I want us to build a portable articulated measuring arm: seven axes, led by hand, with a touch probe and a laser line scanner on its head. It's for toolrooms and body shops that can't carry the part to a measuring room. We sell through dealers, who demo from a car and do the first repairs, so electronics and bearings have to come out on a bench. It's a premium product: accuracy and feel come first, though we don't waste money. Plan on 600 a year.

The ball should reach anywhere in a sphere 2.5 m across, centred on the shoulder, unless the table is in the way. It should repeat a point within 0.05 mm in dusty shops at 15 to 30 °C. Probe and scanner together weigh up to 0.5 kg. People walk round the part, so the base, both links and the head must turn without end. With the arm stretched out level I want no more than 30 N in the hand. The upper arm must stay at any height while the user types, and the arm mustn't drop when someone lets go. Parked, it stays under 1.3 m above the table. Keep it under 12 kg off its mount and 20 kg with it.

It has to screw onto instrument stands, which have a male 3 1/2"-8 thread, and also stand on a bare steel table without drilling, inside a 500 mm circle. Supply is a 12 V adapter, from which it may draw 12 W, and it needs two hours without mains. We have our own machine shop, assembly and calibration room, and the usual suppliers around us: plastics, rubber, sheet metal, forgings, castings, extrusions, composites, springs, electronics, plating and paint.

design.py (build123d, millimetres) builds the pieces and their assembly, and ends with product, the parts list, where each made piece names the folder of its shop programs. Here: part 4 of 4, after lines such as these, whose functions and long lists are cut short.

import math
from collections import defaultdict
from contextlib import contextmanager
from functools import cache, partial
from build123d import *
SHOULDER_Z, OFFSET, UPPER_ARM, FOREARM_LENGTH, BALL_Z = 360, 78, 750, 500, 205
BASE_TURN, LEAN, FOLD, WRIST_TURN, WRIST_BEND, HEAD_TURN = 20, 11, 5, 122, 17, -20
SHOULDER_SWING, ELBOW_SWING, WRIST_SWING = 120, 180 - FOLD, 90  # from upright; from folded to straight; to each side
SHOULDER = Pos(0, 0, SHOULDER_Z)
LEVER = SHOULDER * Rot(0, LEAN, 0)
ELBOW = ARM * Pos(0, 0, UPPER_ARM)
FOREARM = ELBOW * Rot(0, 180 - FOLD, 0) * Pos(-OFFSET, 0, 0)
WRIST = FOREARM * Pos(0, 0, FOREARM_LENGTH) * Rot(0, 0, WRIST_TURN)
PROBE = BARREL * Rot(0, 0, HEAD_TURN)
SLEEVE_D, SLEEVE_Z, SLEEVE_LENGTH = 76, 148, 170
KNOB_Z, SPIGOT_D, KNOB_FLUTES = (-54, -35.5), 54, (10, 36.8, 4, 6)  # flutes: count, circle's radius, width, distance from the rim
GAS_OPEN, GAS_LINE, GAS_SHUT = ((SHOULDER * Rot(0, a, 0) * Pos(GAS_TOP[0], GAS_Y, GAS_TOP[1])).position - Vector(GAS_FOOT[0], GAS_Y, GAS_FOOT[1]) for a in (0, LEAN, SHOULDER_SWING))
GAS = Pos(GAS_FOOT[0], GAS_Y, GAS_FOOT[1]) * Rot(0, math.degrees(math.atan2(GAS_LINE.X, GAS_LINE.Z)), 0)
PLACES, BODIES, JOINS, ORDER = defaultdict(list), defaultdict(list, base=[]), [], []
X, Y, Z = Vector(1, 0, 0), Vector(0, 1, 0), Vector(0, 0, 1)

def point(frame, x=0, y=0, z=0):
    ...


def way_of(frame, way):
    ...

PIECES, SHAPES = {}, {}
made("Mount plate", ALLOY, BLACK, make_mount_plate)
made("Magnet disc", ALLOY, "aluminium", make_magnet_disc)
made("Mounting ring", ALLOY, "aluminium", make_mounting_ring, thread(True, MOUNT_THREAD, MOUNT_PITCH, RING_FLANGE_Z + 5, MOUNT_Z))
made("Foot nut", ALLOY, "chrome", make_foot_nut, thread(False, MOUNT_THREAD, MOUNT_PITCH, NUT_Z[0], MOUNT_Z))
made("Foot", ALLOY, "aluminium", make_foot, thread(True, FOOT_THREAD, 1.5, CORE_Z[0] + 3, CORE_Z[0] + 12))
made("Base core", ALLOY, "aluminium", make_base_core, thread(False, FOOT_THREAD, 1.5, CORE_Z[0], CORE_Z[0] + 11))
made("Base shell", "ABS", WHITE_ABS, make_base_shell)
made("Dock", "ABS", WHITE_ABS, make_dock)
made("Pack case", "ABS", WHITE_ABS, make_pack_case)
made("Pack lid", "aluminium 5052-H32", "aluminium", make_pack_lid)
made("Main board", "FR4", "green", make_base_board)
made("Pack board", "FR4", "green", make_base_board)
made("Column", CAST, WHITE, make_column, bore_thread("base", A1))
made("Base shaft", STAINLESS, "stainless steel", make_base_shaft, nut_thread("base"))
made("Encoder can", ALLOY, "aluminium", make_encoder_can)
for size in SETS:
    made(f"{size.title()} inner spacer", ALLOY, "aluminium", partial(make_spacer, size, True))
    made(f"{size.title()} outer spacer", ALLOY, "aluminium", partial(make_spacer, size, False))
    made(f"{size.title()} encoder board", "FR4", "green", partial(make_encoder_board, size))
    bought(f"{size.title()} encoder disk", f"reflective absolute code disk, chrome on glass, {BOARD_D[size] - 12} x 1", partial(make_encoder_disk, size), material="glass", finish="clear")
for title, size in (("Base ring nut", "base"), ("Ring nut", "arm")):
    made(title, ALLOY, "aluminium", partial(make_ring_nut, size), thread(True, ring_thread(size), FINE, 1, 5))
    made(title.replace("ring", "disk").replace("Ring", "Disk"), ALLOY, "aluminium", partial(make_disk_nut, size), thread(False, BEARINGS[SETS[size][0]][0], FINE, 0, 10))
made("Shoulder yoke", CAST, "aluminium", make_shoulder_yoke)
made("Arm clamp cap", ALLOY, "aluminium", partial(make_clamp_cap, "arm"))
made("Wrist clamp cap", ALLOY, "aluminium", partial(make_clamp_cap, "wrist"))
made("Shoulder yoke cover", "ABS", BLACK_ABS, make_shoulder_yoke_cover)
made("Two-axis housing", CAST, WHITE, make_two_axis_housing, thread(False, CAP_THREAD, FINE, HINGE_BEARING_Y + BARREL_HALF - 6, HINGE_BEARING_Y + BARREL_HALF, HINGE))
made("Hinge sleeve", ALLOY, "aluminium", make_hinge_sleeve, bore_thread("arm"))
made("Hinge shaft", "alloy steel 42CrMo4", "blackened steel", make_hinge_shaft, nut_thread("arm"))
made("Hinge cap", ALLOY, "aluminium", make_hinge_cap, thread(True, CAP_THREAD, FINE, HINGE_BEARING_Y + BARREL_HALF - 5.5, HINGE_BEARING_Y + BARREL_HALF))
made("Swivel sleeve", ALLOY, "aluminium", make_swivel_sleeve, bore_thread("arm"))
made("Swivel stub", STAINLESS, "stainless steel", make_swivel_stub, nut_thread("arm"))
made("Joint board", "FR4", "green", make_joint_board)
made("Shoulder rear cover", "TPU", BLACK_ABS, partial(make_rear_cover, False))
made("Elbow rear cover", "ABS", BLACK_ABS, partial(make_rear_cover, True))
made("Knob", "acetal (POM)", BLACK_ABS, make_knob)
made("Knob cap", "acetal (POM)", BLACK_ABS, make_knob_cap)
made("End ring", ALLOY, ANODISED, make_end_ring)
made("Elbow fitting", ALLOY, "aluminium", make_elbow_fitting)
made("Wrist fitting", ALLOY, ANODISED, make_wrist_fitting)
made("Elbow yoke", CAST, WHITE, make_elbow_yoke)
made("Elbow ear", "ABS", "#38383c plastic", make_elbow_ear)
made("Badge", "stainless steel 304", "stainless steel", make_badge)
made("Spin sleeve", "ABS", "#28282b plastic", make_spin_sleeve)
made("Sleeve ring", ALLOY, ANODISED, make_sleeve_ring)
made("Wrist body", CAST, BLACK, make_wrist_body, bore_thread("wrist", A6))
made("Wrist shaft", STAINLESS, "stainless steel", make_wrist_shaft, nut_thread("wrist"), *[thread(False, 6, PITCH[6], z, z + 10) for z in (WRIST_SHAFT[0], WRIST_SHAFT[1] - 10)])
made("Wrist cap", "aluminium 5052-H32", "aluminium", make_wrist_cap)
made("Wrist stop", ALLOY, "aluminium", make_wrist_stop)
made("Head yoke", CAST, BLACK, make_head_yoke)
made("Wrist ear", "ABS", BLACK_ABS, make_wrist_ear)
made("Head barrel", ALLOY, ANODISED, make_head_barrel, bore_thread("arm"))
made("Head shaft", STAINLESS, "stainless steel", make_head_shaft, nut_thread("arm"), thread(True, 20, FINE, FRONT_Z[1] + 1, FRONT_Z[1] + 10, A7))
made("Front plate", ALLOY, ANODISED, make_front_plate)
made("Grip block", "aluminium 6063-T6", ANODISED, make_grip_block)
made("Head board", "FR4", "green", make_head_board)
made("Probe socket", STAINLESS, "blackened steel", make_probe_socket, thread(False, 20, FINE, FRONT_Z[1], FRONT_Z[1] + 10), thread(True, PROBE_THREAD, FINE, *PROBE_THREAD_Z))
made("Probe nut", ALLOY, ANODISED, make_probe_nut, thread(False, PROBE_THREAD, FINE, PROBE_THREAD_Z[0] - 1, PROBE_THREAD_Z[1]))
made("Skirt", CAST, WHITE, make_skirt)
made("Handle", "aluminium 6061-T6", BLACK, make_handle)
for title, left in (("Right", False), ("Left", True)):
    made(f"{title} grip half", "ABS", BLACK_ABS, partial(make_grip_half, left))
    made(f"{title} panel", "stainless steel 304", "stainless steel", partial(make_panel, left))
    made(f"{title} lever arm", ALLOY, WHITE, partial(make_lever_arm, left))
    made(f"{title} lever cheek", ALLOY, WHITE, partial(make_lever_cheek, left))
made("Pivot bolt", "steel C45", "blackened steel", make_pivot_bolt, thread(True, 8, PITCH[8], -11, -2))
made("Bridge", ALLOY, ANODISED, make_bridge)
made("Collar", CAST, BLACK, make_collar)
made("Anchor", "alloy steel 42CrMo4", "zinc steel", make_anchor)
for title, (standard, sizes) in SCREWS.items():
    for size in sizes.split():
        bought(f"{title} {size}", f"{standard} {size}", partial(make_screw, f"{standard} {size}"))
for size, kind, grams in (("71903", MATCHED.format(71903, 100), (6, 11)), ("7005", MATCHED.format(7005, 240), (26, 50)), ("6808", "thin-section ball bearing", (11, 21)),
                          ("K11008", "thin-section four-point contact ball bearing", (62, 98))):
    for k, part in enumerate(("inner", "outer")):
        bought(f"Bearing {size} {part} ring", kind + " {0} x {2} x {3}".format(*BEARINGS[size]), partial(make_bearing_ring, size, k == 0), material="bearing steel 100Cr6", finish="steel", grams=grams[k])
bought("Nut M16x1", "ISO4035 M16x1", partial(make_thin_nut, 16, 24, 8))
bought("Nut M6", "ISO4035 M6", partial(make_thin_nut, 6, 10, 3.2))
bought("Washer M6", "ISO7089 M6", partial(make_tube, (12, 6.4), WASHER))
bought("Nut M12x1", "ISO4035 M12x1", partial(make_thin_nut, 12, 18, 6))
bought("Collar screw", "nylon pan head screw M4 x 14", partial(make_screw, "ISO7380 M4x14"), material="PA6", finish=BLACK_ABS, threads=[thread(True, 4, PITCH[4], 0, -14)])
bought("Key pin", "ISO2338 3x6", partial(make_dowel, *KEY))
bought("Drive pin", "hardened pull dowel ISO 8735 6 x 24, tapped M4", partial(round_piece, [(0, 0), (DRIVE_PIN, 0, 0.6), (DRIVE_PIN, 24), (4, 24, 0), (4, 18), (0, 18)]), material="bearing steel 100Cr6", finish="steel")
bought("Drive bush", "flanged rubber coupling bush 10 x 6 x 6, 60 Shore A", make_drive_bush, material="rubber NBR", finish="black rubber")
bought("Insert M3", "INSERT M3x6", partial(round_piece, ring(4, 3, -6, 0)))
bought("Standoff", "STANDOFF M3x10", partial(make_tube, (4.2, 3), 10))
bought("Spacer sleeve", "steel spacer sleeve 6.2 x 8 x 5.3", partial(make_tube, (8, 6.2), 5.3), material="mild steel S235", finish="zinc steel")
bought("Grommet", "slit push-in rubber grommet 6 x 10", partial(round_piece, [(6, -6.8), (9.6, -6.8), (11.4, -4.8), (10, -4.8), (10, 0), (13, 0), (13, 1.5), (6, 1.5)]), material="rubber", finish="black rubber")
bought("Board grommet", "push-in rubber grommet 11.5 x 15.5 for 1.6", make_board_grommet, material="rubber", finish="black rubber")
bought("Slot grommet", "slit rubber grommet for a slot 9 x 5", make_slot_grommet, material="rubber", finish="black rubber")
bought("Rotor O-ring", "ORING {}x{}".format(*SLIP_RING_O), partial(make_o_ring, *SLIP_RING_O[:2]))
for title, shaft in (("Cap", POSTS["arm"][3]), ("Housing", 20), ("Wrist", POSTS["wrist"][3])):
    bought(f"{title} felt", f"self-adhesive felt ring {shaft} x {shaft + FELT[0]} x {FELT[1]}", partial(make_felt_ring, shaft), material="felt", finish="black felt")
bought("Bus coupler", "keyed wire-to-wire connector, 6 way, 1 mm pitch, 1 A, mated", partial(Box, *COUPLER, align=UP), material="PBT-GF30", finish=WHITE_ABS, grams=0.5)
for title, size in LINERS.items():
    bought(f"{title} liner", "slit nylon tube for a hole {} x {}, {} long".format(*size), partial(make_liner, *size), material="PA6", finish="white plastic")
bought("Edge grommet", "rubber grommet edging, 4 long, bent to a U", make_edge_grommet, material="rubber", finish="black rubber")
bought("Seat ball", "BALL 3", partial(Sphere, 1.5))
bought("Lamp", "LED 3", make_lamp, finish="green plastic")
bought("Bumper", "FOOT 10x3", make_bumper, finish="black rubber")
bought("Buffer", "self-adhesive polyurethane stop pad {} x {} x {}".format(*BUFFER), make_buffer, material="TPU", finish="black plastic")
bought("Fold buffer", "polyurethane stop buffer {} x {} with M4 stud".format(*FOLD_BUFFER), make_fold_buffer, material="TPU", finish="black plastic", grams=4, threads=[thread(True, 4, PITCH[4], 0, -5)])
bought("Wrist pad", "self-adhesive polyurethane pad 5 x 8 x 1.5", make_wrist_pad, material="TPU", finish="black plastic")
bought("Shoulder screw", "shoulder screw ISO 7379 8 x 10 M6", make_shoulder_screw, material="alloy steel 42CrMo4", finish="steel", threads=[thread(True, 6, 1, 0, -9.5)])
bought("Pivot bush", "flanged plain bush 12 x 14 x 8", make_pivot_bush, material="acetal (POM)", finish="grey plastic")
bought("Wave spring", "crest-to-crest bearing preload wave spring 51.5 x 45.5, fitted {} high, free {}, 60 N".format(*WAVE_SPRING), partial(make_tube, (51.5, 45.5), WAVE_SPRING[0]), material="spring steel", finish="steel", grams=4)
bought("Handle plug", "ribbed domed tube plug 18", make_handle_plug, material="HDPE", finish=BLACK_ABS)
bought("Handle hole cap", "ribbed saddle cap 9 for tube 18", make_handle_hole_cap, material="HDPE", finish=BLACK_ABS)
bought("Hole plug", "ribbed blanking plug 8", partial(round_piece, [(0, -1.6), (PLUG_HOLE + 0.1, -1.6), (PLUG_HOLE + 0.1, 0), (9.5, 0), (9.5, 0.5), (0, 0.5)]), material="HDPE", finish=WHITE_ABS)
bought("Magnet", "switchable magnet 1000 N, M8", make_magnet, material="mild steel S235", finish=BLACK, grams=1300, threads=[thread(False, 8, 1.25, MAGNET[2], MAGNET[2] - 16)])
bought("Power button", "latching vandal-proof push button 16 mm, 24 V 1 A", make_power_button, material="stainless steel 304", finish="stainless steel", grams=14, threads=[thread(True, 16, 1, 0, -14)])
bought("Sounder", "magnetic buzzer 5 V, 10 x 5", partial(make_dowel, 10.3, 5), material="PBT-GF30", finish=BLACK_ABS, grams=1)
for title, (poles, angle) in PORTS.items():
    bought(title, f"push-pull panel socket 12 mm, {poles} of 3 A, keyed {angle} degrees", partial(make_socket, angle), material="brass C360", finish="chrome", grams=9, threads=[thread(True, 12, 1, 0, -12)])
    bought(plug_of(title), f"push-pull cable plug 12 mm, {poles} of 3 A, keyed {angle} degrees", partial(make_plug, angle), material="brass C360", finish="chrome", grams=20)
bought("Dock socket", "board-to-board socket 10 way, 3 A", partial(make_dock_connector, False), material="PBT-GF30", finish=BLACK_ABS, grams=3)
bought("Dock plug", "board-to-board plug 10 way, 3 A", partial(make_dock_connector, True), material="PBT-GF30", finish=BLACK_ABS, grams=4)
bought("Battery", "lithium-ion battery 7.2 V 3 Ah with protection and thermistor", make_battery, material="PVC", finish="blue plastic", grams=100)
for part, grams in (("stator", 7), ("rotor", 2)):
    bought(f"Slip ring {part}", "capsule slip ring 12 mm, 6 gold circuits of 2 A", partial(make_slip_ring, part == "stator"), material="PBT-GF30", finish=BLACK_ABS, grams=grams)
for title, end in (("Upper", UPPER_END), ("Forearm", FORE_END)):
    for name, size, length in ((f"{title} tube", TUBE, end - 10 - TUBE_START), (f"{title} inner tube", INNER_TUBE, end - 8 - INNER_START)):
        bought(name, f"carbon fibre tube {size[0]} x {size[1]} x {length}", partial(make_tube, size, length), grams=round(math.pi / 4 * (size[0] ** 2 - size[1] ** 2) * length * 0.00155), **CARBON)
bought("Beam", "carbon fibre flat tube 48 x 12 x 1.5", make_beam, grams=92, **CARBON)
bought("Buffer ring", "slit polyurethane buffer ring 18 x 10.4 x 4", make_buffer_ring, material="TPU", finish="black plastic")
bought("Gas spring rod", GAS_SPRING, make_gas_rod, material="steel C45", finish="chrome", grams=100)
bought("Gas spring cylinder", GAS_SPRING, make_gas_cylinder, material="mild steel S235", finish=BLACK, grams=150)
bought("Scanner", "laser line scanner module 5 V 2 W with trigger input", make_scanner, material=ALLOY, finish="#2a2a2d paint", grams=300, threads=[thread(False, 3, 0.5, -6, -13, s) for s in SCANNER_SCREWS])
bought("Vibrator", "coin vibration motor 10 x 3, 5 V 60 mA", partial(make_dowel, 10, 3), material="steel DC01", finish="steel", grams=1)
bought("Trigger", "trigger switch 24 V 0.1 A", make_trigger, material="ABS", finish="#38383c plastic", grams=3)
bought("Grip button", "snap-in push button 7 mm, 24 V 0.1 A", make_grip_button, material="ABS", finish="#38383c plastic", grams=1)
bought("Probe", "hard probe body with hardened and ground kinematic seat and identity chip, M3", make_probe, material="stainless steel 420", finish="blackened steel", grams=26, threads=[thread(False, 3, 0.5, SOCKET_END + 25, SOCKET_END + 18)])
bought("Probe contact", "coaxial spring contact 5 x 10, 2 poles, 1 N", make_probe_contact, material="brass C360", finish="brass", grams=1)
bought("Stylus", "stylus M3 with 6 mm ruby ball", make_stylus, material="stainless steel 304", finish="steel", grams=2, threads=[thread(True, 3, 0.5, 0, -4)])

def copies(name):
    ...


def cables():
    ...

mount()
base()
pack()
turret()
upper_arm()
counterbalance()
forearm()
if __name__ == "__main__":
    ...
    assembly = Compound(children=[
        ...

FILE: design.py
        *copies("Arm encoder disk"),  # Arm encoder disk
        *copies("Arm encoder board"),  # Arm encoder board
        *copies("Hinge cap"),  # Hinge cap
        *copies("Cap felt"),  # Cap felt
        *copies("Housing felt"),  # Housing felt
        *copies("Upper tube"),  # Upper tube
        *copies("End ring"),  # End ring
        *copies("Wave spring"),  # Wave spring
        *copies("Elbow fitting"),  # Elbow fitting
        *copies("Bearing 6808 outer ring"),  # Bearing 6808 outer ring
        *copies("Bearing 6808 inner ring"),  # Bearing 6808 inner ring
        *copies("Upper inner tube"),  # Upper inner tube
        *copies("Swivel stub"),  # Swivel stub
        *copies("Swivel sleeve"),  # Swivel sleeve
        *copies("Screw M3x10"),  # Screw M3x10
        *copies("Joint board"),  # Joint board
        *copies("Screw M2.5x6"),  # Screw M2.5x6
        *copies("Shoulder rear cover"),  # Shoulder rear cover
        *copies("Screw M2.5x8"),  # Screw M2.5x8
        *copies("Elbow yoke"),  # Elbow yoke
        *copies("Hole plug"),  # Hole plug
        *copies("Screw M4x16"),  # Screw M4x16
        *copies("Arm clamp cap"),  # Arm clamp cap
        *copies("Screw M4x20"),  # Screw M4x20
        *copies("Shoulder yoke cover"),  # Shoulder yoke cover
        *copies("Button screw M3x8"),  # Button screw M3x8
        *copies("Drive pin"),  # Drive pin
        *copies("Right lever cheek"),  # Right lever cheek
        *copies("Pivot bush"),  # Pivot bush
        *copies("Right lever arm"),  # Right lever arm
        *copies("Sunk screw M5x20"),  # Sunk screw M5x20
        *copies("Pivot bolt"),  # Pivot bolt
        *copies("Left lever cheek"),  # Left lever cheek
        *copies("Left lever arm"),  # Left lever arm
        *copies("Bridge"),  # Bridge
        *copies("Beam"),  # Beam
        *copies("Collar"),  # Collar
        *copies("Sunk screw M4x12"),  # Sunk screw M4x12
        *copies("Collar screw"),  # Collar screw
        *copies("Anchor"),  # Anchor
        *copies("Washer M6"),  # Washer M6
        *copies("Gas spring rod"),  # Gas spring rod
        *copies("Gas spring cylinder"),  # Gas spring cylinder
        *copies("Buffer ring"),  # Buffer ring
        *copies("Nut M6"),  # Nut M6
        *copies("Shoulder screw"),  # Shoulder screw
        *copies("Fold buffer"),  # Fold buffer
        *copies("Forearm tube"),  # Forearm tube
        *copies("Sleeve ring"),  # Sleeve ring
        *copies("Spin sleeve"),  # Spin sleeve
        *copies("Wrist fitting"),  # Wrist fitting
        *copies("Forearm inner tube"),  # Forearm inner tube
        *copies("Elbow rear cover"),  # Elbow rear cover
        *copies("Knob"),  # Knob
        *copies("Knob cap"),  # Knob cap
        *copies("Tapping screw 2.9x9.5"),  # Tapping screw 2.9x9.5
        *copies("Wrist body"),  # Wrist body
        *copies("Wrist outer spacer"),  # Wrist outer spacer
        *copies("Wrist inner spacer"),  # Wrist inner spacer
        *copies("Wrist shaft"),  # Wrist shaft
        *copies("Wrist encoder disk"),  # Wrist encoder disk
        *copies("Wrist encoder board"),  # Wrist encoder board
        *copies("Wrist cap"),  # Wrist cap
        *copies("Sunk screw M2x6"),  # Sunk screw M2x6
        *copies("Slot grommet"),  # Slot grommet
        *copies("Wrist felt"),  # Wrist felt
        *copies("Set screw M5x12"),  # Set screw M5x12
        *copies("Head barrel"),  # Head barrel
        *copies("Head shaft"),  # Head shaft
        *copies("Slot liner"),  # Slot liner
        *copies("Head yoke"),  # Head yoke
        *copies("Head liner"),  # Head liner
        *copies("Screw M3x12"),  # Screw M3x12
        *copies("Front plate"),  # Front plate
        *copies("Scanner"),  # Scanner
        *copies("Grip block"),  # Grip block
        *copies("Sunk screw M3x12"),  # Sunk screw M3x12
        *copies("Left grip half"),  # Left grip half
        *copies("Head board"),  # Head board
        *copies("Tapping screw 2.2x6.5"),  # Tapping screw 2.2x6.5
        *copies("Vibrator"),  # Vibrator
        *copies("Trigger"),  # Trigger
        *copies("Grip button"),  # Grip button
        *copies("Right grip half"),  # Right grip half
        *copies("Tapping screw 2.9x19"),  # Tapping screw 2.9x19
        *copies("Probe socket"),  # Probe socket
        *copies("Seat ball"),  # Seat ball
        *copies("Probe contact"),  # Probe contact
        *copies("Probe"),  # Probe
        *copies("Probe nut"),  # Probe nut
        *copies("Stylus"),  # Stylus
        *copies("Wrist clamp cap"),  # Wrist clamp cap
        *copies("Wrist stop"),  # Wrist stop
        *copies("Wrist pad"),  # Wrist pad
        *copies("Wrist ear"),  # Wrist ear
        *copies("Spacer sleeve"),  # Spacer sleeve
        *copies("Button screw M6x12"),  # Button screw M6x12
        *copies("Elbow ear"),  # Elbow ear
        *copies("Badge"),  # Badge
        *copies("Button screw M3x12"),  # Button screw M3x12
    ])

    def hinge(name, on, moves, frame, axis, **more):
        return {"name": name, "type": "hinge", "on": on, "moves": moves, "at": point(frame), "axis": way_of(frame, axis), **more}

    OPENED = {"elbow": 70}
    product = {
        "name": "Portable measuring arm",
        "yearly": 600,
        "pieces": PIECES,
        "bodies": dict(BODIES),
        "joins": JOINS,
        # The gas spring gives 11 N m upright and, compressed, 23 to 28 N m level; its lock holds the shoulder at any angle.
        "joints": [
            hinge("base swivel", "base", "turret", SHOULDER, Z, holds_by="hand"),
            hinge("shoulder", "turret", "upper arm", LEVER, Y, range=[-LEAN, SHOULDER_SWING - LEAN], holds_by=["Gas spring cylinder-1", "Gas spring rod-1"], after={"upper swivel": 180, "elbow": 110}),
            hinge("upper swivel", "upper arm", "upper shaft", ELBOW, Z, holds_by="hand", after=OPENED),
            hinge("elbow", "upper shaft", "forearm", ELBOW, -Y, range=[0, ELBOW_SWING], holds_by="hand"),
            hinge("forearm swivel", "forearm", "forearm shaft", WRIST, Z, holds_by="hand", after=OPENED),
            hinge("wrist", "forearm shaft", "head", WRIST, Y, range=[-WRIST_SWING - WRIST_BEND, WRIST_SWING - WRIST_BEND], holds_by="hand", after={"elbow": 40, "shoulder": 40}),
            hinge("head swivel", "head", "probe", PROBE, Z, holds_by="hand", after=OPENED),
            hinge("sleeve spin", "forearm", "sleeve", FOREARM * Pos(0, 0, SLEEVE_Z), Z),
            hinge("knob spin", "forearm", "knob", FOREARM * Pos(0, 0, KNOB_Z[1]), Z),
            hinge("gas spring swing", "turret", "gas rod", GAS, Y),
            {"name": "gas spring stroke", "type": "slide", "on": "gas rod", "moves": "gas cylinder", "at": point(GAS, z=135), "axis": way_of(GAS, Z), "range": [round(GAS_SHUT.length - GAS_LINE.length) - 2, round(GAS_OPEN.length - GAS_LINE.length) + 1]},
        ],
        "loops": [{"between": ["gas cylinder", "upper arm"], "at": point(GAS, z=GAS_LINE.length), "axis": [0, 1, 0]}],
        "stops": [{"joint": joint, "at": at, "between": between} for joint, at, *between in (
            ("shoulder", -LEAN, "Buffer-1", "Two-axis housing-1"), ("shoulder", SHOULDER_SWING - LEAN, "Buffer ring-1", "Gas spring rod-1"),
            ("elbow", ELBOW_SWING, "Buffer-2", "Two-axis housing-2"), ("elbow", 0, "Fold buffer-1", "End ring-1"),
            ("wrist", WRIST_SWING - WRIST_BEND, "Wrist pad-1", "Head yoke-1"), ("wrist", -WRIST_SWING - WRIST_BEND, "Wrist pad-2", "Head yoke-1"))],
        "order": ORDER,
        "drives": [],  # no axis is driven: the operator leads the head by hand
        "cables": cables(),
        "spec": {"grams": 15600, "volts": 12, "watts": 12, "mates": [["Foot nut-1", "3 1/2-8"]]},
        "tools": [{"on": "Stylus-1", "at": point(PROBE, z=BALL_Z), "payload_kg": 0.5}],
        "stands": False,
        "mounted": ["Magnet-1", "Magnet-2", "Magnet-3"],
        "show": [
            {"move": {"elbow": 75, "shoulder": 15, "wrist": 10}, "seconds": 1.2},
            {"move": {"base swivel": -50, "shoulder": 35, "elbow": 80, "forearm swivel": -100, "wrist": -50}, "seconds": 1.3},
            {"move": {"base swivel": 30, "upper swivel": 35, "shoulder": 45, "elbow": 100, "head swivel": 150, "sleeve spin": 90}, "seconds": 1.5},
            {"move": {"base swivel": 0, "upper swivel": 0, "shoulder": 15, "elbow": 70, "forearm swivel": 0, "wrist": 0, "head swivel": 0}, "seconds": 1.2},
            {"move": {"shoulder": 0, "elbow": 0}, "seconds": 1},
        ],
    }
